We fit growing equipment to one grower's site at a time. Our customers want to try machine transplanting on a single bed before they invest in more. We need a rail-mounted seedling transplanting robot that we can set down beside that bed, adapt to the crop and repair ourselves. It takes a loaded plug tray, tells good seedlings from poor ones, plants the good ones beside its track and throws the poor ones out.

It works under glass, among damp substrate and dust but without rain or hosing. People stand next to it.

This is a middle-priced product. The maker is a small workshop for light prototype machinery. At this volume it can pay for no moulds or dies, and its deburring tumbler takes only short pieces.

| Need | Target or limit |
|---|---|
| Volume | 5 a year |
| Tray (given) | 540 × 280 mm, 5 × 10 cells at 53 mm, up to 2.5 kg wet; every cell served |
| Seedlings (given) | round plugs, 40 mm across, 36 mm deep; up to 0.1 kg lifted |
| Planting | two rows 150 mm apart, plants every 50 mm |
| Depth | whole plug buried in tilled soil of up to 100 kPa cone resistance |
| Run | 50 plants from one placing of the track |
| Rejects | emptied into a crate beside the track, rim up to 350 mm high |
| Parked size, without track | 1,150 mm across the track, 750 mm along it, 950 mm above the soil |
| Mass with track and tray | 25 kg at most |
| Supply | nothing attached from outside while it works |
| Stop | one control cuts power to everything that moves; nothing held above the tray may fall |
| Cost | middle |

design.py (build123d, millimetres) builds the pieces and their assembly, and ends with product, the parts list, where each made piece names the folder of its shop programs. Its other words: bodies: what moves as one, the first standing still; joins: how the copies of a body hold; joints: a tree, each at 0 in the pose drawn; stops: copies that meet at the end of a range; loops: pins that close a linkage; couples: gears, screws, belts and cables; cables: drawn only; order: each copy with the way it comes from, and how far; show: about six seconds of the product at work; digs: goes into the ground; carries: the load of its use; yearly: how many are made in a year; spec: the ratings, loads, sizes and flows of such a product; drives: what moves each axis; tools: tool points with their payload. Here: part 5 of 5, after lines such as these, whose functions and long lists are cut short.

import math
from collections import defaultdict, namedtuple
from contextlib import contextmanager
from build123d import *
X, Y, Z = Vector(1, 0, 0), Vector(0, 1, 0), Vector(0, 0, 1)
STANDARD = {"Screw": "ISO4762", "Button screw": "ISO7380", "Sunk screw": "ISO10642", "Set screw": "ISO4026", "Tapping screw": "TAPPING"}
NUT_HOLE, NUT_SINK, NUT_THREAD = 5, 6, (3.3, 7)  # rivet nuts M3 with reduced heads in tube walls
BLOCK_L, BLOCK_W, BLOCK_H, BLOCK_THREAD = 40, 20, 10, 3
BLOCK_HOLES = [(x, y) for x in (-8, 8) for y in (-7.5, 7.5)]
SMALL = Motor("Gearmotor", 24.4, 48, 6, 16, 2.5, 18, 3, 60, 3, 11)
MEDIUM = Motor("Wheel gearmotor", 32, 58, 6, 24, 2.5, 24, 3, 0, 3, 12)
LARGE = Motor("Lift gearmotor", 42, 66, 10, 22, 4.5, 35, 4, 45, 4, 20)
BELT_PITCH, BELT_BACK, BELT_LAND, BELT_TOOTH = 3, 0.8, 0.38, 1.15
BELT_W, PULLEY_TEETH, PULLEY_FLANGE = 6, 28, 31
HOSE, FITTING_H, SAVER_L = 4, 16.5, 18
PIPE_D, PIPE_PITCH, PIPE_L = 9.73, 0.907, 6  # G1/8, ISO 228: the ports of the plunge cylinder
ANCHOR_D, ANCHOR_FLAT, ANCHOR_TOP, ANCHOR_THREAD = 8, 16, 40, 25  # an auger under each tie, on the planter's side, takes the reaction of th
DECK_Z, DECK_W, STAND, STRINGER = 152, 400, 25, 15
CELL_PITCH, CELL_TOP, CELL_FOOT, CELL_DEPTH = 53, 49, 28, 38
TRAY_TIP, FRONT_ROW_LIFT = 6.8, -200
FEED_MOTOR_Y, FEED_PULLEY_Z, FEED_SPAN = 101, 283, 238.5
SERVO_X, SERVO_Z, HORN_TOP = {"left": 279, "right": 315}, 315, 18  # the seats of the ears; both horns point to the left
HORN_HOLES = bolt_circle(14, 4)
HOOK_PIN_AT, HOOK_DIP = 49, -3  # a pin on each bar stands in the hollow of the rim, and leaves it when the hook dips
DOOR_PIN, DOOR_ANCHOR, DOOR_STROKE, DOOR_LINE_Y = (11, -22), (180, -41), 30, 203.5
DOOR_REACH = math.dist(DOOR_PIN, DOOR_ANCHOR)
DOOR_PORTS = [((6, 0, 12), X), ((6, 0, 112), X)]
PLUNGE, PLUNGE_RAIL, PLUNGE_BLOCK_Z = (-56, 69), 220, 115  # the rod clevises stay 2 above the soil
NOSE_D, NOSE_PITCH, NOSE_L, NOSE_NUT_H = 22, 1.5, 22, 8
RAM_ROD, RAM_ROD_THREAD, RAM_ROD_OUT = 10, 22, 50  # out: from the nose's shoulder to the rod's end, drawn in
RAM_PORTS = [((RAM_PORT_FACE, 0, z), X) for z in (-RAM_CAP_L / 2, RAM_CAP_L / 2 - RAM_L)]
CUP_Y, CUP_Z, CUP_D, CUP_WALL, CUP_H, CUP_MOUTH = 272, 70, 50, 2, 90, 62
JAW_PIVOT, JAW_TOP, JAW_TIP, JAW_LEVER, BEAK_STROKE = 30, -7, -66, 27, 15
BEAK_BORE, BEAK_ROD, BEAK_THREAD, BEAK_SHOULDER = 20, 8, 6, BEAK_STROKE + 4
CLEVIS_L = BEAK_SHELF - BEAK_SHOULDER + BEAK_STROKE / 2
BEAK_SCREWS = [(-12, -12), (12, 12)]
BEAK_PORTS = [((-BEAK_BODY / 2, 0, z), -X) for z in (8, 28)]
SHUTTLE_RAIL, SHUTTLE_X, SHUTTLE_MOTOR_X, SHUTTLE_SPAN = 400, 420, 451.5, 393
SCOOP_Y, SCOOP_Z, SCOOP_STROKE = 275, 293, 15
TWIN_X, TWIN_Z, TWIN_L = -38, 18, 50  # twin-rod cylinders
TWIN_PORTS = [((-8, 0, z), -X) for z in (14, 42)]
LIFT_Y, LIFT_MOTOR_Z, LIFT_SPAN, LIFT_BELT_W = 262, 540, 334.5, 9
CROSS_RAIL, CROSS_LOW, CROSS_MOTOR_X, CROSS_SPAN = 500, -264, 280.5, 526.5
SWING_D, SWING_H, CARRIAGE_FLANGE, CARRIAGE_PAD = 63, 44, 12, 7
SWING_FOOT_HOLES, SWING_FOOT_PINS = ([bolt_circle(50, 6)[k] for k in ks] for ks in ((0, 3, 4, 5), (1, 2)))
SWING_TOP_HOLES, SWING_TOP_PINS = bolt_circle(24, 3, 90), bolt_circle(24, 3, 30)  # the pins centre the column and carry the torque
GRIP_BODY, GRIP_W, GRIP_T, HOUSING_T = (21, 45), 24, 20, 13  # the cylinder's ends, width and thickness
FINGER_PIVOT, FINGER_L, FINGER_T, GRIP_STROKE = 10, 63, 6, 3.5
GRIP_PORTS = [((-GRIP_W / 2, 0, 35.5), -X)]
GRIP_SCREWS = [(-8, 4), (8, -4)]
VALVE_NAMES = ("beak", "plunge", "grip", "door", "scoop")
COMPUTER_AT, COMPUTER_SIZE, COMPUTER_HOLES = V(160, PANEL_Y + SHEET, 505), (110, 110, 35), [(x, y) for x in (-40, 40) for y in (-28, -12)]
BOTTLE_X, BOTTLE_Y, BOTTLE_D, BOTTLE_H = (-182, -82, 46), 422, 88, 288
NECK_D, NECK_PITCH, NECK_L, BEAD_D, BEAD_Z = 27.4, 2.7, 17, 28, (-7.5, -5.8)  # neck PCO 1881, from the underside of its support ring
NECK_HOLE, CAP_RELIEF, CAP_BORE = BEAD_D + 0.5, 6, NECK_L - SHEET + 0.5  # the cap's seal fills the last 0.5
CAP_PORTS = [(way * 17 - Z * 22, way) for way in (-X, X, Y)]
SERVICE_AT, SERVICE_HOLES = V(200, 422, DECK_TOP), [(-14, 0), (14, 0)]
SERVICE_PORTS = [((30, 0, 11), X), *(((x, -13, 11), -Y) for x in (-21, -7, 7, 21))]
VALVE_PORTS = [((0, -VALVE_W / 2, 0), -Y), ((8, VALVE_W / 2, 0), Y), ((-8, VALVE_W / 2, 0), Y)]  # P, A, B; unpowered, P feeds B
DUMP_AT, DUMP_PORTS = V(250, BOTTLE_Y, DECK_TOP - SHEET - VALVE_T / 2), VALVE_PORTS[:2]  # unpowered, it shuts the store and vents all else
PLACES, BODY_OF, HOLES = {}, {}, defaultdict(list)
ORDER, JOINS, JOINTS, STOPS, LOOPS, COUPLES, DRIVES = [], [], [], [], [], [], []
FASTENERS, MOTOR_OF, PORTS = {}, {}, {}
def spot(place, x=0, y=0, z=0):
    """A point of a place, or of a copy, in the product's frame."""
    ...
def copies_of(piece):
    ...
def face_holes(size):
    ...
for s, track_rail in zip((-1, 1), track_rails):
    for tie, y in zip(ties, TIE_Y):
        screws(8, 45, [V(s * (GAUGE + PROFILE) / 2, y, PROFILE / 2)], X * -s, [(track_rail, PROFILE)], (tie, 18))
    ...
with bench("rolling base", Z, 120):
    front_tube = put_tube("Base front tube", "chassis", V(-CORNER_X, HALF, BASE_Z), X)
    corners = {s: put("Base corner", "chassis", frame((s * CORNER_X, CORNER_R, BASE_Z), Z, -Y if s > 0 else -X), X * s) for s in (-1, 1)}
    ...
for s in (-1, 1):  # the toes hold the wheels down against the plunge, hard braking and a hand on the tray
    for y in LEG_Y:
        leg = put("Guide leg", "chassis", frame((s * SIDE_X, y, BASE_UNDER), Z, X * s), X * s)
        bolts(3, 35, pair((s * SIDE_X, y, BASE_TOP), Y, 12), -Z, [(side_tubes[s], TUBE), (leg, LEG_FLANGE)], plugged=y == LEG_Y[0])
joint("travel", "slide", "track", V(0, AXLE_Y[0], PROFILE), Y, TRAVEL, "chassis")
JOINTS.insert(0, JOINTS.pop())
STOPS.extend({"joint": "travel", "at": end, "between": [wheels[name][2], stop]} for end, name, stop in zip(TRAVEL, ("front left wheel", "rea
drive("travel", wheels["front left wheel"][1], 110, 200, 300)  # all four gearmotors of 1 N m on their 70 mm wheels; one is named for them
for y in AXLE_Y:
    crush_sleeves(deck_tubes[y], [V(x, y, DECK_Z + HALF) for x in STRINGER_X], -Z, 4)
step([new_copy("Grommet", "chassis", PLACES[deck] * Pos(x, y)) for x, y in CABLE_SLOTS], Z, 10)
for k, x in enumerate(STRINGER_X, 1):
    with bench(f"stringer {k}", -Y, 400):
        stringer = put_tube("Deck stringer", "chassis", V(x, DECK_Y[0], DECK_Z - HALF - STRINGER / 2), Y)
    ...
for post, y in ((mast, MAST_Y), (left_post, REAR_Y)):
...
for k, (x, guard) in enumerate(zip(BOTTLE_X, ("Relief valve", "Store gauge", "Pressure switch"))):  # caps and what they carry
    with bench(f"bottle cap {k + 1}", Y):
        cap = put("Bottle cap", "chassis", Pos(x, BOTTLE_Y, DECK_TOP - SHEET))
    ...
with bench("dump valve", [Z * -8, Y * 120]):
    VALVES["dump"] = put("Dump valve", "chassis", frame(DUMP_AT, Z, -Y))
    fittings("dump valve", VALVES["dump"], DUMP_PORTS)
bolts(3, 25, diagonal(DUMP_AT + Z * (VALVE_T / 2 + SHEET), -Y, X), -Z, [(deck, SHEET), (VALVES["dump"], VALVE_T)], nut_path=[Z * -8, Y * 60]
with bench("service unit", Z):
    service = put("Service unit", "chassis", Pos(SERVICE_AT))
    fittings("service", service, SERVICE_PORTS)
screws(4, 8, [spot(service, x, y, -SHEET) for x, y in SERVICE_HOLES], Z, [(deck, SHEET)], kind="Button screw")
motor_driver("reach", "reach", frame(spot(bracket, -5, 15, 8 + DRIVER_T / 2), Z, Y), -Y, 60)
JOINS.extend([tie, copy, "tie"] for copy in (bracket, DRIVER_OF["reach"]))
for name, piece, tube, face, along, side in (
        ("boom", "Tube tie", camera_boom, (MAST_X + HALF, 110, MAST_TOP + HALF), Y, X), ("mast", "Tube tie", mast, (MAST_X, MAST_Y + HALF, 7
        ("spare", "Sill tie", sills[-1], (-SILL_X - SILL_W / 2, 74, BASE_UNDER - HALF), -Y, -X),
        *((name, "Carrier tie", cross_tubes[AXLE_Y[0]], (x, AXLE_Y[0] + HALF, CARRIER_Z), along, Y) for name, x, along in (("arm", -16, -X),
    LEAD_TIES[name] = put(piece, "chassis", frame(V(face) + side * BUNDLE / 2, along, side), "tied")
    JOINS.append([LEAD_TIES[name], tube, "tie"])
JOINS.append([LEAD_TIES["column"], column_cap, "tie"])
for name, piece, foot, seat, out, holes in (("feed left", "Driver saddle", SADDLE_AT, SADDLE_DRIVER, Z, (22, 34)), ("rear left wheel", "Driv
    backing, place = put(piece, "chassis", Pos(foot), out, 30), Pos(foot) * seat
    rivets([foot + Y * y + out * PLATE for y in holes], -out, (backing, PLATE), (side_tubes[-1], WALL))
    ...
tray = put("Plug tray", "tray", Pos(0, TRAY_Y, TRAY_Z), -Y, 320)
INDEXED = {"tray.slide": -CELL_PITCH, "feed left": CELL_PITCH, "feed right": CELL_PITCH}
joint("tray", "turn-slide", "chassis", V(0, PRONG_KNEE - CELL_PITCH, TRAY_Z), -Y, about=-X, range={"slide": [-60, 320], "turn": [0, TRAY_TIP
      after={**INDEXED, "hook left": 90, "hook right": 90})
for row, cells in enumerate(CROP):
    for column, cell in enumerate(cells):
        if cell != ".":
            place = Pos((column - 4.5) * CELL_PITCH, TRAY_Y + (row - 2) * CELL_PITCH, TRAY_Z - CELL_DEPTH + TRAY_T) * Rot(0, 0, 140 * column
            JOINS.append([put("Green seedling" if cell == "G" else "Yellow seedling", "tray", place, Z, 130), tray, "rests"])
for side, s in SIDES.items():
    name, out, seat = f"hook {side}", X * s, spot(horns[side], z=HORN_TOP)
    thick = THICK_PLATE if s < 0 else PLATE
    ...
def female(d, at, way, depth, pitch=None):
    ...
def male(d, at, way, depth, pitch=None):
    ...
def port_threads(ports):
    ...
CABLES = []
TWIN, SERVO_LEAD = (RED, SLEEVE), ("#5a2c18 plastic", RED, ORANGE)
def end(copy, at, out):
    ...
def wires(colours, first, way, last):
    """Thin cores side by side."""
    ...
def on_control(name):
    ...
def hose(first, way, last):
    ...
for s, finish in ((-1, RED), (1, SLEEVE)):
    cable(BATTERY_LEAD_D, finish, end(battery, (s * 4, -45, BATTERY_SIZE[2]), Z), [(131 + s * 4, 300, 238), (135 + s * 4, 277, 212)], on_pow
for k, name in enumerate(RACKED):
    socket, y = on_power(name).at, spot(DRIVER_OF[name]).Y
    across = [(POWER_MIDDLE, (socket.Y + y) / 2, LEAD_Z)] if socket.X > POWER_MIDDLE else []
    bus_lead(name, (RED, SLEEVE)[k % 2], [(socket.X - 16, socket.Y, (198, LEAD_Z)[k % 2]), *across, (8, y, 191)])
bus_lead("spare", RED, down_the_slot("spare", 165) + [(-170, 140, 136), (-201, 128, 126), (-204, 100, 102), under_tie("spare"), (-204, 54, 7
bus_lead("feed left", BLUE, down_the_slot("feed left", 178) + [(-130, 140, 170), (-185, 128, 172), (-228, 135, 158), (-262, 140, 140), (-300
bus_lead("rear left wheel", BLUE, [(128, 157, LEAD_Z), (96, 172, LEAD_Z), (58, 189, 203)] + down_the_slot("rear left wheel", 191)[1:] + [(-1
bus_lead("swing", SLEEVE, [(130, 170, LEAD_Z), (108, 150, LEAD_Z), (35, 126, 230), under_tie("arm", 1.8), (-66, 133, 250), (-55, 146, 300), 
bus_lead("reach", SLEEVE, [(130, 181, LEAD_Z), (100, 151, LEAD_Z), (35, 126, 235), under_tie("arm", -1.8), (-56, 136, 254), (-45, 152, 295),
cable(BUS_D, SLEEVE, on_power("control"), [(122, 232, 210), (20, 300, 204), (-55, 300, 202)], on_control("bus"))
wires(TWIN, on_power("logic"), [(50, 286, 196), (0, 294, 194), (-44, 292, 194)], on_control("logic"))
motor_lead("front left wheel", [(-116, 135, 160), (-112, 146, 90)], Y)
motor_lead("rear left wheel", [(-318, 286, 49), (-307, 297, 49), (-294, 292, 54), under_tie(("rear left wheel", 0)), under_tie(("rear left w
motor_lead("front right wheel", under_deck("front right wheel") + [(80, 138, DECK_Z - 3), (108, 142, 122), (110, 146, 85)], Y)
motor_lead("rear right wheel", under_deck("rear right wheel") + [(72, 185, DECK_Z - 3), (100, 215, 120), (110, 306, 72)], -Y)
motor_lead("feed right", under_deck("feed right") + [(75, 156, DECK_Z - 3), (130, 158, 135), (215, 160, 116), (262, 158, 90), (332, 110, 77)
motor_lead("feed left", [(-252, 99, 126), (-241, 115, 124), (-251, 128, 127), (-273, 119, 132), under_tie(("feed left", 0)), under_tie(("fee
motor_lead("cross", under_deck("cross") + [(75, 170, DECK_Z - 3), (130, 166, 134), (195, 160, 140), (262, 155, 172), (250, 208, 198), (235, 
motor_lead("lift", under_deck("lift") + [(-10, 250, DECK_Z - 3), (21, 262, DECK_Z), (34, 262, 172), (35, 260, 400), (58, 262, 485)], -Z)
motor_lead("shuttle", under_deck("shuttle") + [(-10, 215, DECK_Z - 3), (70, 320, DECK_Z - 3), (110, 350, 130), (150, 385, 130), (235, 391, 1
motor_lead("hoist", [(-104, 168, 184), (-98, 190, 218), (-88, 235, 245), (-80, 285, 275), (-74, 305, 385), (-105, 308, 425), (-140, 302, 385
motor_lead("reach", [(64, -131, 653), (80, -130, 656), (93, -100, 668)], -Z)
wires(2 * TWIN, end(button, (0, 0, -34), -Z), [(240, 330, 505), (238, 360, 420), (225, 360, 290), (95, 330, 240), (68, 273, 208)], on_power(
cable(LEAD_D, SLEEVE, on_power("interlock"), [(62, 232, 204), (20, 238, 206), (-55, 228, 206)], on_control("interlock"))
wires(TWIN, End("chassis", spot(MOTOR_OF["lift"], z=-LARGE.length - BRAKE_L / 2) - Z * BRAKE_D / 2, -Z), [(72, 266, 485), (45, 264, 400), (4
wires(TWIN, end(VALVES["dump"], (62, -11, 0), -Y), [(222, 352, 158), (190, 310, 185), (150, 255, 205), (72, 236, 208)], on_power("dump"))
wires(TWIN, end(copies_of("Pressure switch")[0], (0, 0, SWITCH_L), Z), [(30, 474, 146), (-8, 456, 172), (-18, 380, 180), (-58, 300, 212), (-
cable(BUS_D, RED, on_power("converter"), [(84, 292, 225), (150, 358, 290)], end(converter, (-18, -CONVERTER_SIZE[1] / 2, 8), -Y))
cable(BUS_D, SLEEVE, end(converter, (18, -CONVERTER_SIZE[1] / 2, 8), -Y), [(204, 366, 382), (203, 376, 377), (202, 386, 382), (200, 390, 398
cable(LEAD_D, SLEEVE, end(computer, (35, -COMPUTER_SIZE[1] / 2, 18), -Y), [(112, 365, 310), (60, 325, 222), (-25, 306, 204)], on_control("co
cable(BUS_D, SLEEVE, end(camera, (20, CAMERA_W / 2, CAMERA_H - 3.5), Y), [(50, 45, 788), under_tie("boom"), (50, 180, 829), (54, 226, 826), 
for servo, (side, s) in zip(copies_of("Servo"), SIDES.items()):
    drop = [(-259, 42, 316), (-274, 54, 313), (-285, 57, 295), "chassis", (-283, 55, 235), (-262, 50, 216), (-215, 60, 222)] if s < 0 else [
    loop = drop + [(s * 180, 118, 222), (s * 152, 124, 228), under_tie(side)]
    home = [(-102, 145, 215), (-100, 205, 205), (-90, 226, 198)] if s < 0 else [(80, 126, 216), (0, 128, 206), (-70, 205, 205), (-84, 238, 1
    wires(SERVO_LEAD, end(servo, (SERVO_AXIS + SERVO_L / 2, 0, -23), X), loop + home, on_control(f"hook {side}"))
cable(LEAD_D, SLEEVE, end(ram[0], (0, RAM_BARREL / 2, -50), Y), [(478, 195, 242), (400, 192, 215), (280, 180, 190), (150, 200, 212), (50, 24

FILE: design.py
for k, (name, way) in enumerate(zip(VALVE_NAMES, (
        [(100, 160, DECK_Z + 4), (45, 270, DECK_Z + 3), (33, 296, 176)], [(100, 330, DECK_Z + 4), (46, 309, DECK_Z + 2), (33, 306, 176)],
        [(11, 246, 570), (12, 290, 576), (28, 310, 540), (28, 310, 250)], [(102, 284, 572), (50, 312, 520), (34, 316, 250)], [(280, 284, 574), (274, 320, 540), (215, 334, 520), (52, 324, 490), (40, 322, 250)]))):
    socket = on_control(name).at
    wires(TWIN, end(VALVES[name], (62, -11, 0), -Y), way + [(5, 304 + 2 * k, 206 + 2.5 * k), (-34, 294, 212 - 2.5 * k), (socket.X - 2, socket.Y + 8, 204 - 2 * k)], on_control(name))

hose(("bottle 1", 0), [], ("bottle 2", 0))
hose(("bottle 2", 1), [], ("bottle 3", 0))
hose(("bottle 3", 1), [], ("dump valve", 0))
hose(("dump valve", 1), [(296, 416, 166), (280, BOTTLE_Y, 180)], ("service", 0))
hose(("service", 1), [(180, 350, 172), (178, 322, 138), (110, 291, 134), (90, 270, 146)], ("plunge valve", 0))
hose(("service", 2), [(196, 345, 172), (200, 305, 132), (110, 231, 133), (92, 209, 146)], ("beak valve", 0))
hose(("service", 3), [(206, 368, 200), (150, 358, 250), (70, 342, 265), (15, 335, 285), (-38, 340, 350), (-40, 340, 460), (-8, 320, 570), (8, 280, 620)], ("grip valve", 0))
hose(("service", 4), [(226, 366, 205), (262, 362, 340), (240, 345, 440), (220, 314, 505)], ("supply", 0))
hose(("supply", 1), [(212, 303, 592), (170, 322, 594), (130, 340, 584)], ("door valve", 0))
hose(("supply", 2), [(228, 324, 588), (246, 338, 591)], ("scoop valve", 0))
hose(("grip valve", 1), [(3, 172, 630), (-9, 165, 656), (-59, 119, 674), (-115, 35, 663), (-139, -60, 641), (-114, -111, 636), (-53, -111, 630)], ("grip", 0))
hose(("grip valve", 2), [(15.5, 179.5, 637)], ("blind", 0))
hose(("blind", 1), [(72, 165, 645), (80, 163, 658), (83, 176, 668), (80, 190, 658), (72, 186, 645)], ("blind", 2))  # a loop that plugs the unused port
for k, line in enumerate("AB"):
    off, x = 8 * k, spot(PORTS["door"][k]).X
    hose(("door valve", k + 1), [(15, 334 + off, 578), (-34 - off, 325, 480), (-48 - off, 290, 400), (-70 - off, 230, 450), (-110 - 5 * off, 212, 370), "door cylinder", (x, 204, 250)], ("door", k))
    hose(("scoop valve", k + 1), [(390, 332 + 2 * off, 572)], (f"scoop {line}", 0))
    hose((f"scoop {line}", 1), [(487 + 6 * off, 326, 495), (480 + 4 * off, 322, 440), (410, 314 - off, 412), "shuttle", (330, 308 - 2 * off, 385), (268 - 4 * off, 304 - 3 * off, 350), (320, 303 - 3.5 * off, 313)], ("scoop 1", k))  # with a bight for the shuttle's stroke
    hose((f"scoop {line}", 2), [(530 + 6 * off, 338, 490), (575 + 4 * off, 345, 400), "shuttle", (590 + 2 * off, 345, 320 - 2 * off), (550, 338, 300 - 2 * off), (531, 331, 347), (514, 305 - 3.5 * off, 340)], ("scoop 2", k))
    hose(("beak valve", k + 1), [], (f"beak {line}", 0))
    hose((f"beak {line}", 1), [(320, 180 + off, 160), (365, 182 + off, 184), (429, 184 + off, 185), (480, 186 + off, 154), (464, 188 + off, 114), (412, 194 + off, 95), (345, 218, 106 + 2 * off), "plunge", (340, 260, 114 + 2.5 * off)], ("beak 1", k))
    hose((f"beak {line}", 2), [(280, 205 + off, 150 + off), (288, 260, 160 + off), (370, 325, 175 + off), "plunge", (460, 322, 118 + 2.5 * off), (496, 290, 114 + 2.5 * off)], ("beak 2", k))
    hose(("plunge valve", 2 - k), [(260, 256 + 2 * off, 170), (340, 240, 205 + off), (430, 198, 240 + off), (527, 198, 258 + 3 * off), (553, 219, 227 + 126 * k)], ("plunge", k))

BLACK = "#202124 anodised"
MGN9 = "profile rail and carriage miniature 9, long (MGN9H), cut to length, 2.55 kN"
M2006 = "brushless planetary gear motor 24 V 3 A, 36:1, 1 N m, 416 rpm, with encoder"
WHEEL_MOTOR = "brushless planetary gear motor, 32 mm, 24 V 3 A, 36:1, 1 N m, 416 rpm, with encoder"
M3508 = "brushless planetary gear motor 24 V 10 A, 19:1, 3 N m, 469 rpm, with encoder and spring-applied brake 24 V 5 W that holds 1.9 N m at the output"
JOINT_MOTOR = "brushless joint actuator 24 V 2.5 A, 10:1 planetary, 3 N m, 7 N m peak, with CAN driver, absolute encoder and output bearing"
SERVO = "hobby servo standard 60 g, digital, 270 deg, 2 N m, with potentiometer and disc horn"
DOOR_CYLINDER = "pen air cylinder 10 x 30, with stop tube and pivot bush"
PLUNGE_CYLINDER = "ISO 6432 air cylinder 25 x 125, plain rear end, with reed switches"
BEAK_CYLINDER = "thin-body air cylinder 20 x 15, male rod M6"
SCOOP_CYLINDER = "twin-rod air cylinder, two pistons of 6, stroke 15"
GRIPPER = "miniature angular air gripper, normally closed, single-acting cylinder 16 x 5.5, spring of 36 N to shut, with serrated fingers"


def made(folder, material, finish):
    return {"folder": folder, "material": material, "finish": finish}


def bought(name, material, finish, grams, **words):
    return {"bought": name, "material": material, "finish": finish, "grams": grams, **words}


def belt(span, width):
    length = 2 * span + PULLEY_TEETH * BELT_PITCH
    return bought(f"timing belt HTD 3M, 3 mm pitch, {width} wide, endless, {length:g} long", "rubber", "black rubber", round(length * width * 0.0024), flexible=True)


TUBING, SHEET_METAL, NYLON = ("aluminium 6063-T6", BLACK), ("aluminium 6061-T6", BLACK), ("PA12", "#26272a plastic")

product = {
    "name": "Rail-mounted seedling transplanting robot",
    "yearly": 5,
    "pieces": {
        **{piece: {"bought": f"{STANDARD[kind]} {piece.split()[-1]}"} for piece, (kind, _, _) in FASTENERS.items()},
        "Track rail": made("track_rail", "aluminium 6063-T6", "aluminium"),
        "Track tie": made("track_tie", "aluminium 6063-T6", "aluminium"),
        "Slot nut": bought("T-slot nut for profile, slot 8, M5, slide-in, steel", "steel", "zinc steel", 7, threads=[female(5, (0, 0, 0), -Z, 4.6)]),
        "Track stop": made("track_stop", *NYLON),
        "Ground anchor": {"bought": "auger ground anchor with M8 stud, 500 long, helix 100, galvanised", "material": "steel", "finish": "zinc steel", "threads": [male(ANCHOR_D, (0, 0, ANCHOR_TOP), -Z, ANCHOR_THREAD)]},
        "Anchor nut": bought("serrated flange nut M8, class 8, zinc plated, DIN 6923", "steel", "zinc steel", 8, threads=[female(ANCHOR_D, (0, 0, 0), Z, 8)]),
        "Base front tube": made("base_front_tube", *TUBING),
        "Base corner": made("base_corner", *NYLON),
        "Base side tube": made("base_side_tube", *TUBING),
        "Base rear tube": made("base_rear_tube", *TUBING),
        "Base gusset": made("base_gusset", *SHEET_METAL),
        "Blind rivet 3.5": bought("black aluminium blind rivet 3.2 x 8", "aluminium", "dark grey paint", 0.4, set=True),
        "Sill": made("sill", *TUBING),
        "Lock nut M3": {"bought": "ISO10511 M3"},
        "Crush sleeve M3": made("crush_sleeve_m3", *TUBING),
        "Guide leg": made("guide_leg", *NYLON),
        "Deck stand": made("deck_stand", *TUBING),
        "Crush sleeve M4": made("crush_sleeve_m4", *TUBING),
        "Stand sleeve": made("stand_sleeve", *TUBING),
        "Front deck tube": made("front_deck_tube", *TUBING),
        "Rear deck tube": made("rear_deck_tube", *TUBING),
        "Wheel block": made("wheel_block", "aluminium 6061-T6", BLACK),
        "Dowel 3x8": {"bought": "ISO2338 3x8"},
        "Motor collar": made("motor_collar", "aluminium 6061-T6", "aluminium"),
        "Wheel gearmotor": bought(WHEEL_MOTOR, "steel", "black paint", 160, threads=[female(3, (x, y, 0), -Z, 6) for x, y in face_holes(MEDIUM)]),
        "Wheel gearmotor shaft": bought(WHEEL_MOTOR, "steel", "ground steel", 10),
        "Gearmotor": bought(M2006, "aluminium", "black paint", 82, threads=[female(3, (x, y, 0), -Z, 6) for x, y in face_holes(SMALL)]),
        "Gearmotor shaft": bought(M2006, "steel", "ground steel", 8),
        "Bearing housing": made("bearing_housing", "aluminium 6061-T6", "aluminium"),
        "Bearing outer ring": {"bought": "BEARING 6801"},
        "Bearing inner ring": {"bought": "BEARING 6801"},
        "Wheel axle": made("wheel_axle", "stainless steel 303", "stainless steel"),
        "Wheel hub": made("wheel_hub", "aluminium 6061-T6", BLACK),
        "Tyre": bought("bond-on polyurethane tyre 70 x 20, bore 50", "polyurethane", "#e8940f plastic", 44),
        "Deck plate": made("deck_plate", *SHEET_METAL),
        "Grommet": bought("EPDM grommet strip for 2 mm sheet, cut to length", "rubber", "black rubber", 1.5, flexible=True),
        "Spine": made("spine", *TUBING),
        "Deck stringer": made("deck_stringer", *TUBING),
        "Stringer sleeve": made("stringer_sleeve", *TUBING),
        "Lock nut M4": {"bought": "ISO10511 M4"},
        "Mast": made("mast", *TUBING),
        "Rear left post": made("rear_left_post", *TUBING),
        "Post packer": made("post_packer", *TUBING),
        "Front right post": made("front_right_post", *TUBING),
        "Rear right post": made("rear_right_post", *TUBING),
        "Left top tube": made("left_top_tube", *TUBING),
        "Right top tube": made("right_top_tube", *TUBING),
        "Rear top bar": made("rear_top_bar", *TUBING),
        "Rivet nut": bought("blind rivet nut M3, reduced countersunk head, sheet 0.5-2, steel", "steel", "zinc steel", 0.8, set=True, threads=[female(3, (0, 0, -NUT_THREAD[0]), -Z, NUT_THREAD[1] - NUT_THREAD[0])]),
        "Planter crossbar": made("planter_crossbar", *TUBING),
        "Board spacer": bought("nylon spacer 7 x 3.2 x 8", "PA6", "black plastic", 0.2),
        "Power board": made("power_board", "FR4", "black plastic"),
        "Control board": made("control_board", "FR4", "black plastic"),
        "Tilt sensor": bought("two-axis tilt sensor module 12 x 12 x 3, 3.3 V, for soldering to a board", "FR4", "black plastic", 0.8),
        "Driver comb": made("driver_comb", *NYLON),
        "Motor driver": bought("brushless motor driver 24 V 10 A, 20 A peak, CAN, with encoder input", "aluminium", "#b9bbbd paint", 20),
        "Bus plug": bought("plug XT30 (2+2), 15 A", "PA6", "#f2b21c plastic", 2),
        "Motor plug": bought("keyed motor plug (3+4), 15 A", "PA6", "black plastic", 2),
        "Driver bar": made("driver_bar", *SHEET_METAL),
        "Battery": bought("lithium battery pack 22.2 V 5 Ah, 40 A, with protection board, thermistor and main switch", "ABS", "black plastic", 720),
        "Battery clip": made("battery_clip", *NYLON),
        "Solenoid valve": bought("5/2 solenoid air valve, M5 ports, 24 V 2.5 W, 8 bar, with exhaust throttles", "aluminium", "aluminium", 105, threads=port_threads(VALVE_PORTS)),

        "Air saver": bought("preset in-line air regulator M5, 1.5 bar, with free return flow", "aluminium", "aluminium", 6, threads=[male(5, (0, 0, 0), -Z, 4), female(5, (0, 0, SAVER_L), -Z, 4.5)]),
        "Push-in fitting": bought("push-in pneumatic fitting M5, 4 mm tube, straight, 10 bar", "brass", "#2f7fe0 plastic", 4, threads=[male(5, (0, 0, 0), -Z, 4)]),
        "Dump valve": bought("3/2 solenoid air valve, normally closed, M5 ports, 24 V 2.5 W, 8 bar, with silencer", "aluminium", "black paint", 95, threads=port_threads(DUMP_PORTS)),
        "Front carrier post": made("front_carrier_post", *TUBING),
        "Carrier tube": made("carrier_tube", *TUBING),
        "Post strap": made("post_strap", *SHEET_METAL),
        "Rear carrier post": made("rear_carrier_post", *TUBING),
        "Prong": made("prong", *SHEET_METAL),
        "Prong cleat": made("prong_cleat", *TUBING),
        "Blind rivet 5": bought("black aluminium blind rivet 3.2 x 8", "aluminium", "dark grey paint", 0.4, set=True),
        "Cheek": made("cheek", *SHEET_METAL),
        "Ball rail 240": bought(MGN9, "bearing steel", "ground steel", 91),
        "Rail carriage": bought(MGN9, "bearing steel", "ground steel", 26, threads=[female(3, (x, y, BLOCK_H), -Z, BLOCK_THREAD) for x, y in BLOCK_HOLES]),
        "Buffer spacer": bought("stainless spacer 5 x 3.2 x 5", "stainless steel", "stainless steel", 0.5),
        "Rail buffer": bought("polyurethane buffer washer 5 x 8 x 1.5, 90 Shore A", "TPU", "black rubber", 0.1),
        "Left servo holder": made("left_servo_holder", *NYLON),
        "Right servo holder": made("right_servo_holder", *NYLON),
        "Drive pulley": bought("timing pulley HTD 3M, 28 teeth, 6 mm belt, D bore 6", "aluminium", "aluminium", 14, threads=[female(3, (SMALL.flat, 0, BELT_W / 2 + 2), X, 9)]),
        "Idler pulley": bought("toothed idler HTD 3M, 28 teeth, 6 mm belt, two ball bearings, bore 4", "aluminium", "aluminium", 13),
        "Idler sleeve": bought("toothed idler HTD 3M, 28 teeth, 6 mm belt, two ball bearings, bore 4", "bearing steel", "ground steel", 4),
        "Feed belt": belt(FEED_SPAN, BELT_W),
        "Servo": bought(SERVO, "PA6-GF30", "black plastic", 58),
        "Servo horn": bought(SERVO, "aluminium", "aluminium", 5, threads=[female(3, (x, y, HORN_TOP), -Z, 3.5) for x, y in HORN_HOLES]),
        "Front cheek stay": made("front_cheek_stay", *SHEET_METAL),
        "Rear cheek stay": made("rear_cheek_stay", *SHEET_METAL),
        "Hoist lever": made("hoist_lever", *TUBING),
        "Blind rivet 1.5": bought("black aluminium blind rivet 3.2 x 6", "aluminium", "dark grey paint", 0.3, set=True),
        "Lever gusset": made("lever_gusset", *SHEET_METAL),
        "Blind rivet 4.5": bought("black aluminium blind rivet 3.2 x 8", "aluminium", "dark grey paint", 0.4, set=True),
        "Hoist rack": made("hoist_rack", *SHEET_METAL),
        "Ball rail 400": bought(MGN9, "bearing steel", "ground steel", 152),
        "Hoist saddle": made("hoist_saddle", *NYLON),
        "Pinion": made("pinion", "free-cutting steel 11SMnPb30", "blackened steel"),
        "Hoist pinion": made("hoist_pinion", "free-cutting steel 11SMnPb30", "blackened steel"),
        "Bin side": made("bin_side", *SHEET_METAL),
        "Bin back": made("bin_back", *SHEET_METAL),
        "Bin floor": made("bin_floor", *NYLON),
        "Bin door": made("bin_door", *SHEET_METAL),
        "Door tail": made("door_tail", *SHEET_METAL),
        "Door knuckle": made("door_knuckle", *TUBING),
        "Door grip": made("door_grip", *TUBING),
        "Door crank": made("door_crank", *NYLON),
        "Door eye": made("door_eye", *NYLON),
        "Insert M4": {"bought": "INSERT M4x6"},
        "Door shaft": made("door_shaft", "stainless steel 303", "stainless steel"),
        "Hinge cap": made("hinge_cap", "PA12", "#b4b0a6 plastic"),
        "Door cylinder": bought(DOOR_CYLINDER, "stainless steel", "stainless steel", 42, threads=port_threads(DOOR_PORTS)),
        "Door piston rod": bought(DOOR_CYLINDER, "stainless steel", "chrome", 12, threads=[male(4, (0, 0, DOOR_REACH - 16), -Z, 15)]),
        "Door cylinder bush": bought(DOOR_CYLINDER, "stainless steel", "stainless steel", 5),
        "Rod end": bought("rod end with ball, female M4, bore 4", "steel", "zinc steel", 8, threads=[female(4, (0, 0, -24), Z, 10)]),
        "Rod end ball": bought("rod end with ball, female M4, bore 4", "bearing steel", "chrome", 2),
        "Planter post": made("planter_post", *TUBING),
        "Planter tie plate": made("planter_tie_plate", *SHEET_METAL),
        "Blind rivet 6.5": bought("black aluminium blind rivet 3.2 x 10", "aluminium", "dark grey paint", 0.5, set=True),
        "Ram bracket": made("ram_bracket", *TUBING),
        "Plunge cylinder": bought(PLUNGE_CYLINDER, "aluminium", "black paint", 207, threads=[male(NOSE_D, (0, 0, NOSE_L), -Z, NOSE_L, NOSE_PITCH), *(female(PIPE_D, at, -way, PIPE_L + 0.5, PIPE_PITCH) for at, way in RAM_PORTS)]),
        "Plunge piston rod": bought(PLUNGE_CYLINDER, "stainless steel", "chrome", 152, threads=[male(RAM_ROD, (0, 0, PLUNGE[1] + RAM_ROD_OUT), -Z, RAM_ROD_THREAD)]),
        "Ram fitting": bought("push-in pneumatic fitting G1/8, 4 mm tube, straight, 10 bar", "brass", "nickel", 13, threads=[male(PIPE_D, (0, 0, 0), -Z, PIPE_L, PIPE_PITCH)]),
        "Nose nut": bought("mounting nut M22x1.5 for ISO 6432, hexagon 27, 8 thick", "steel", "zinc steel", 16, threads=[female(NOSE_D, (0, 0, 0), Z, NOSE_NUT_H, NOSE_PITCH)]),
        "Rod nut": {"bought": "ISO4035 M10x1.25"},
        "Ram lug": made("ram_lug", *SHEET_METAL),
        "Planter yoke": made("planter_yoke", *SHEET_METAL),
        "Planting cup": made("planting_cup", *NYLON),
        "Beak cylinder": bought(BEAK_CYLINDER, "aluminium", "aluminium", 85, threads=[*(female(4, (x, y, 0), Z, 9) for x, y in BEAK_SCREWS), *port_threads(BEAK_PORTS)]),
        "Beak piston rod": bought(BEAK_CYLINDER, "stainless steel", "chrome", 20, threads=[male(BEAK_THREAD, (0, 0, -BEAK_SHOULDER - 10), Z, 10)]),
        "Rod clevis": bought("long rod clevis M6, for a 3 mm pin", "steel", "zinc steel", 15, threads=[female(BEAK_THREAD, (0, 0, CLEVIS_L), -Z, 12)]),
        "Lead bill": made("lead_bill", *NYLON),
        "Spring pin 3x18": bought("slotted spring pin ISO 13337 3 x 18, light duty, stainless", "spring steel", "stainless steel", 0.3, flexible=True),
        "Second bill": made("second_bill", *NYLON),
        "Dowel 3x14": {"bought": "ISO2338 3x14"},
        "Shuttle beam": made("shuttle_beam", *TUBING),
        "Shuttle plate": made("shuttle_plate", *SHEET_METAL),
        "Fixed scoop": made("fixed_scoop", "PA12", "white plastic"),
        "Scoop cylinder": bought(SCOOP_CYLINDER, "aluminium", "aluminium", 62, threads=[*(female(3, (0, y, 0), Z, 8) for y in (-12, 12)), *port_threads(TWIN_PORTS)]),
        "Scoop piston rods": bought(SCOOP_CYLINDER, "aluminium", "aluminium", 16, threads=[female(3, (0, y, TWIN_L + 7), -Z, 6) for y in (-4, 4)]),
        "Moving scoop": made("moving_scoop", "PA12", "white plastic"),
        "Shuttle belt clamp": made("shuttle_belt_clamp", *NYLON),
        "Motor hanger": made("motor_hanger", *SHEET_METAL),
        "Idler hanger": made("idler_hanger", *SHEET_METAL),
        "Shuttle belt": belt(SHUTTLE_SPAN, BELT_W),
        "Lift motor block": made("lift_motor_block", *NYLON),
        "Ball rail 320": bought(MGN9, "bearing steel", "ground steel", 122),
        "Lift gearmotor": bought(M3508, "aluminium", "black paint", 335, threads=[female(4, (x, y, 0), -Z, 6) for x, y in face_holes(LARGE)]),
        "Lift gearmotor shaft": bought(M3508, "steel", "ground steel", 30),
        "Lift brake": bought(M3508, "steel", "black paint", 90),
        "Lift idler plate": made("lift_idler_plate", *SHEET_METAL),
        "Lift saddle": made("lift_saddle", *SHEET_METAL),
        "Lift belt clamp": made("lift_belt_clamp", *NYLON),
        "Wide drive pulley": bought("timing pulley HTD 3M, 28 teeth, 9 mm belt, D bore 10", "aluminium", "aluminium", 17, threads=[female(3, (LARGE.flat, 0, LIFT_BELT_W / 2 + 2), X, 7)]),
        "Wide idler pulley": bought("toothed idler HTD 3M, 28 teeth, 9 mm belt, two ball bearings, bore 4", "aluminium", "aluminium", 16),
        "Wide idler sleeve": bought("toothed idler HTD 3M, 28 teeth, 9 mm belt, two ball bearings, bore 4", "bearing steel", "ground steel", 5),
        "Lift belt": belt(LIFT_SPAN, LIFT_BELT_W),
        "Cross beam": made("cross_beam", *TUBING),
        "Ball rail 500": bought(MGN9, "bearing steel", "ground steel", 190),
        "Swing base": made("swing_base", *NYLON),
        "Spring pin 3x10": bought("slotted spring pin ISO 13337 3 x 10, light duty, stainless", "spring steel", "stainless steel", 0.2, flexible=True),
        "Swing motor": bought(JOINT_MOTOR, "aluminium", "black paint", 290, threads=[female(3, (x, y, 0), Z, 6) for x, y in SWING_FOOT_HOLES]),
        "Swing motor output": bought(JOINT_MOTOR, "aluminium", "black paint", 40, threads=[female(3, (x, y, SWING_H), -Z, 6) for x, y in SWING_TOP_HOLES]),
        "Cross belt": belt(CROSS_SPAN, BELT_W),
        "Arm column": made("arm_column", "PA12", "white plastic"),
        "Column disc": made("column_disc", *SHEET_METAL),
        "Arm boom": made("arm_boom", *TUBING),
        "Column cap": made("column_cap", *SHEET_METAL),
        "Boom rack": made("boom_rack", *SHEET_METAL),
        "Ball rail 220": bought(MGN9, "bearing steel", "ground steel", 84),
        "Reach motor plate": made("reach_motor_plate", *SHEET_METAL),
        "Spacer": bought("nylon spacer 7 x 3.2 x 23", "PA6", "white plastic", 0.8),
        "Reach plate": made("reach_plate", *SHEET_METAL),
        "Grip cylinder": bought(GRIPPER, "aluminium", "black paint", 24, threads=[*port_threads(GRIP_PORTS), *(female(3, (x, y, GRIP_BODY[1]), -Z, 6) for x, y in GRIP_SCREWS)]),
        "Grip piston": bought(GRIPPER, "stainless steel", "stainless steel", 8),
        "Finger housing": bought(GRIPPER, "aluminium", "#85878a anodised", 19),
        "Finger": bought(GRIPPER, "aluminium", "#85878a anodised", 10),
        "Finger pin": bought(GRIPPER, "stainless steel", "stainless steel", 0.8),
        "Gripper bracket": made("gripper_bracket", *NYLON),
        "Camera boom": made("camera_boom", *TUBING),
        "Mast gusset": made("mast_gusset", *SHEET_METAL),
        "Camera mount": made("camera_mount", *NYLON),
        "Camera lid": made("camera_lid", *NYLON),
        "Camera case": made("camera_case", *NYLON),
        "Depth camera": bought("stereo depth camera 90 x 25 x 25, USB 3, 5 V 0.7 A", "aluminium", "aluminium", 72),
        "Rear panel": made("rear_panel", *SHEET_METAL),
        "Converter": bought("potted DC-DC converter, 24 V to 12 V 5 A", "aluminium", "aluminium", 120),
        "Computer": bought("fanless vision computer 12 V 25 W, USB 3, UART, WLAN", "aluminium", "black paint", 340, threads=[female(3, (x, y, 0), Z, 6) for x, y in COMPUTER_HOLES]),
        "Button plate": made("button_plate", *SHEET_METAL),
        "Stop button": bought("latching mushroom stop button, 16 mm, two normally closed contacts, 24 V 3 A", "PC", "#e0283c plastic", 18, threads=[male(16, (0, 0, -14), Z, 14, 1)]),
        "Button nut": {"bought": "ISO4035 M16x1"},
        "Bottle cap": bought("bottle adapter PCO 1881 with seal and three M5 ports", "aluminium", "aluminium", 40, threads=[female(NECK_D, (0, 0, -CAP_RELIEF), -Z, CAP_BORE - CAP_RELIEF, NECK_PITCH), *port_threads(CAP_PORTS)]),
        "Relief valve": bought("safety relief valve M5, set to 6 bar, 100 l/min", "brass", "brass", 10, threads=[male(5, (0, 0, 0), -Z, 4)]),
        "Store gauge": bought("pressure gauge 23 mm, 0 to 10 bar, rear stud M5", "stainless steel", "stainless steel", 16, threads=[male(5, (0, 0, 0), -Z, 4)]),
        "Pressure switch": bought("miniature pressure switch M5, opens under 4 bar, 10 bar, with leads", "brass", "brass", 20, threads=[male(5, (0, 0, 0), -Z, 4)]),
        "Fill valve": bought("push-in non-return fitting M5 with 0.7 mm orifice, 4 mm tube, 10 bar", "brass", "#2f7fe0 plastic", 5, threads=[male(5, (0, 0, 0), -Z, 4)]),
        "Air bottle": bought("PET air bottle 1.25 l (1.35 l to the brim), black, neck PCO 1881, 6 bar working, bursts over 12", "PET", "#232427 plastic", 42, threads=[male(NECK_D, (0, 0, -NECK_L), Z, NECK_L + BEAD_Z[0], NECK_PITCH)]),
        "Service unit": bought("miniature air regulator block, 4 bar, with return flow, gauge, relief valve, shut-off and four outlets", "aluminium", "black paint", 130, threads=[*port_threads(SERVICE_PORTS), *(female(4, (x, y, 0), Z, 8) for x, y in SERVICE_HOLES)]),
        "Y fitting": bought("push-in Y union for 4 mm tube, 10 bar", "PBT-GF30", "#34373c plastic", 7),
        "Cable tie": bought("nylon tie 3.6 x 100", "PA6", "black plastic", 0.4, flexible=True),
        "Tube tie": bought("nylon tie 3.6 x 140", "PA6", "black plastic", 0.5, flexible=True),
        "Sill tie": bought("nylon tie 3.6 x 200", "PA6", "black plastic", 0.7, flexible=True),
        "Carrier tie": bought("nylon tie 3.6 x 120", "PA6", "black plastic", 0.4, flexible=True),
        "Valve tie": bought("nylon tie 2.5 x 160, white", "PA6", "white plastic", 0.3, flexible=True),
        "Small tie": bought("nylon tie 2.5 x 100", "PA6", "black plastic", 0.2, flexible=True),
        "Driver saddle": made("driver_saddle", *NYLON),
        "Driver arm": made("driver_arm", *NYLON),
        "Driver tie": bought("nylon tie 2.5 x 120, white", "PA6", "white plastic", 0.2, flexible=True),
        "Plug tray": bought("plug tray 540 x 280, 50 cells, thermoformed", "PS", "#2c2d30 plastic", 160, prop=True),
        "Yellow seedling": bought("artificial seedling with foam plug, yellow", "foam", "#f5d312 plastic", 13, prop=True),
        "Green seedling": bought("artificial seedling with foam plug, green", "foam", "#62b022 plastic", 13, prop=True),
        "Left hook arm": made("left_hook_arm", *SHEET_METAL),
        "Hook claw": made("hook_claw", *SHEET_METAL),
        "Hook bar": made("hook_bar", "aluminium 6061-T6", BLACK),
        "Right hook arm": made("right_hook_arm", *SHEET_METAL),
    },
    "bodies": {body: [copy for copy in PLACES if BODY_OF[copy] == body] for body in dict.fromkeys(BODY_OF.values())},
    "joins": JOINS,
    "joints": JOINTS,
    "stops": STOPS,
    "loops": LOOPS,
    "couples": COUPLES,
    "drives": DRIVES,
    "tools": [{"on": "Finger-1", "at": spot(GRIP, z=10 - FINGER_L), "payload_kg": 0.1}],
    "carries": [{"on": [tray], "newtons": 25}],
    "digs": copies_of("Lead bill") + copies_of("Second bill"),

    # Rails. Battery: 22.2 V (25.2 V full), 40 A, two 4 mm2 wires and an XT60 to the power board.
    #   Drives, 22.2 V 30 A (29.3 A with every drive at its rated force; the controller keeps the sum of peaks under 30 A): fuse F1 (30 A),
    #     relays K1 and K2 in series, and a fuse for each branch. Thirteen four-core bus leads (2 x 0.75 mm2 and CAN, 10 A) take it to eleven
    #     drivers, the swing motor (2.5 A, 7 A peak; driver and encoder inside) and the control board; a fourteenth is spare. Each driver has
    #     one sleeved lead with three phases and the encoder's four wires to its motor, and limits its current to the drive's peak:
    #     four wheels 5.3 A; two feeds, cross, reach and shuttle 2.6 A; hoist 3.7 A; lift 5.4 A.
    #   Stop circuit, 22.2 V 2 A: fuse F3 and four wires to the button's two closed contacts. One feeds the coils of K1 and K3, and through
    #     K3 the resistor that precharges the drive rail; the other K2's coil, the dump valve (0.11 A) and the lift's brake (0.2 A), each on a
    #     two-core lead. Without power K3 lays that resistor across the drive rail, which empties it and brakes the hoist's motor.
    #     Over the four-core interlock lead the controller senses the button and switches the relays and the brake: only on a new
    #     start command, and after it has closed K1 and K2 each alone to see by the rail's voltage that the other isn't welded.
    #   Servos, 5 V 2 A each: two converters on the control board, from its 3 A branch; a three-core lead to each hook.
    #   Valves, 22.2 V 0.11 A each: transistors on the control board, from the same branch; a two-core lead to each of the five.
    #   Logic, 22.2 V 3 A: fuse F2, not cut by the stop button; two-core leads to the control board (5 V 0.5 A, 3.3 V; the plunge cylinder's
    #     reed switches on a three-core lead, the pressure switch on a two-core lead, the tilt sensor on the board) and to the converter, whose 12 V 5 A feed the computer.
    #   Camera, 5 V 0.7 A: USB from the computer, which reaches the control board by a three-core UART lead. No fans.
    # Air: fill valve; three bottles at 6 bar with relief valve, gauge and pressure switch; dump valve; service unit at 4 bar; five valves;
    #   seven cylinders. Planter and beaks return on 1.5 bar, so a cycle of two seedlings takes 0.57 normal litres, and the 8.1 that the
    #   bottles hold over 4 bar last 14 cycles; they are filled from a compressor twice a tray. A stop vents all cylinders: only the
    #   fingers' spring and the planter's weight act then. The hoses stand among the cables
    "cables": CABLES,
    "order": ORDER,
    "spec": {"grams": 20200, "volts": 22.2, "watts": 660},  # estimate: robot 15 kg, track 4.7 kg, tray with seedlings 0.5 kg
    "show": [
        {"move": {**INDEXED, "cross": -142.5, "lift": -120, "shuttle": -184, "plunge": PLUNGE[1]}, "seconds": 0.7},
        {"move": {"tray.turn": TRAY_TIP, "hook left": 7, "hook right": 7, "feed left": CELL_PITCH + 2.7, "feed right": CELL_PITCH + 2.7, "lift": FRONT_ROW_LIFT}, "seconds": 0.5},
        {"move": {"grip": 2.5}, "seconds": 0.3},
        {"move": {**INDEXED, "tray.turn": 0, "hook left": 0, "hook right": 0, "lift": 0, "travel": -180}, "seconds": 0.7},
        {"move": {"cross": 168, "swing": 127, "travel": -400, "hoist": 200, "tray.slide": 0, "feed left": 0, "feed right": 0}, "seconds": 1.1},
        {"move": {"lift": -80, "hoist": 280, "hook left": HOOK_DIP, "hook right": HOOK_DIP}, "seconds": 0.4},
        {"move": {"grip": 0, "door rod": DOOR_STROKE, "feed left": -30, "feed right": -30}, "seconds": 0.3},
        {"move": {"lift": 0, "shuttle": 0, "door rod": 0, "hook left": 50, "hook right": 50}, "seconds": 0.5},
        {"move": {"scoop 1": SCOOP_STROKE, "scoop 2": SCOOP_STROKE, "swing": 75, "hoist": 220}, "seconds": 0.3},
        {"move": {"plunge": -55, "swing": 0, "hoist": 100, "hook left": HOOK_DIP, "hook right": HOOK_DIP}, "seconds": 0.7},
        {"move": {"beak 1": BEAK_STROKE, "beak 2": BEAK_STROKE, "scoop 1": 0, "scoop 2": 0, "feed left": 0, "feed right": 0}, "seconds": 0.3},
        {"move": {"plunge": PLUNGE[1], "cross": -142.5, "reach": 2 * CELL_PITCH, "hoist": 0, "hook left": 0, "hook right": 0}, "seconds": 0.7},
        {"move": {"travel": -400 - CUP_D, "lift": -200}, "seconds": 0.8},
        {"move": {"beak 1": 0, "beak 2": 0, "grip": 2.5}, "seconds": 0.3},
        {"move": {"lift": 0, "reach": 0}, "seconds": 0.8},
    ],
}
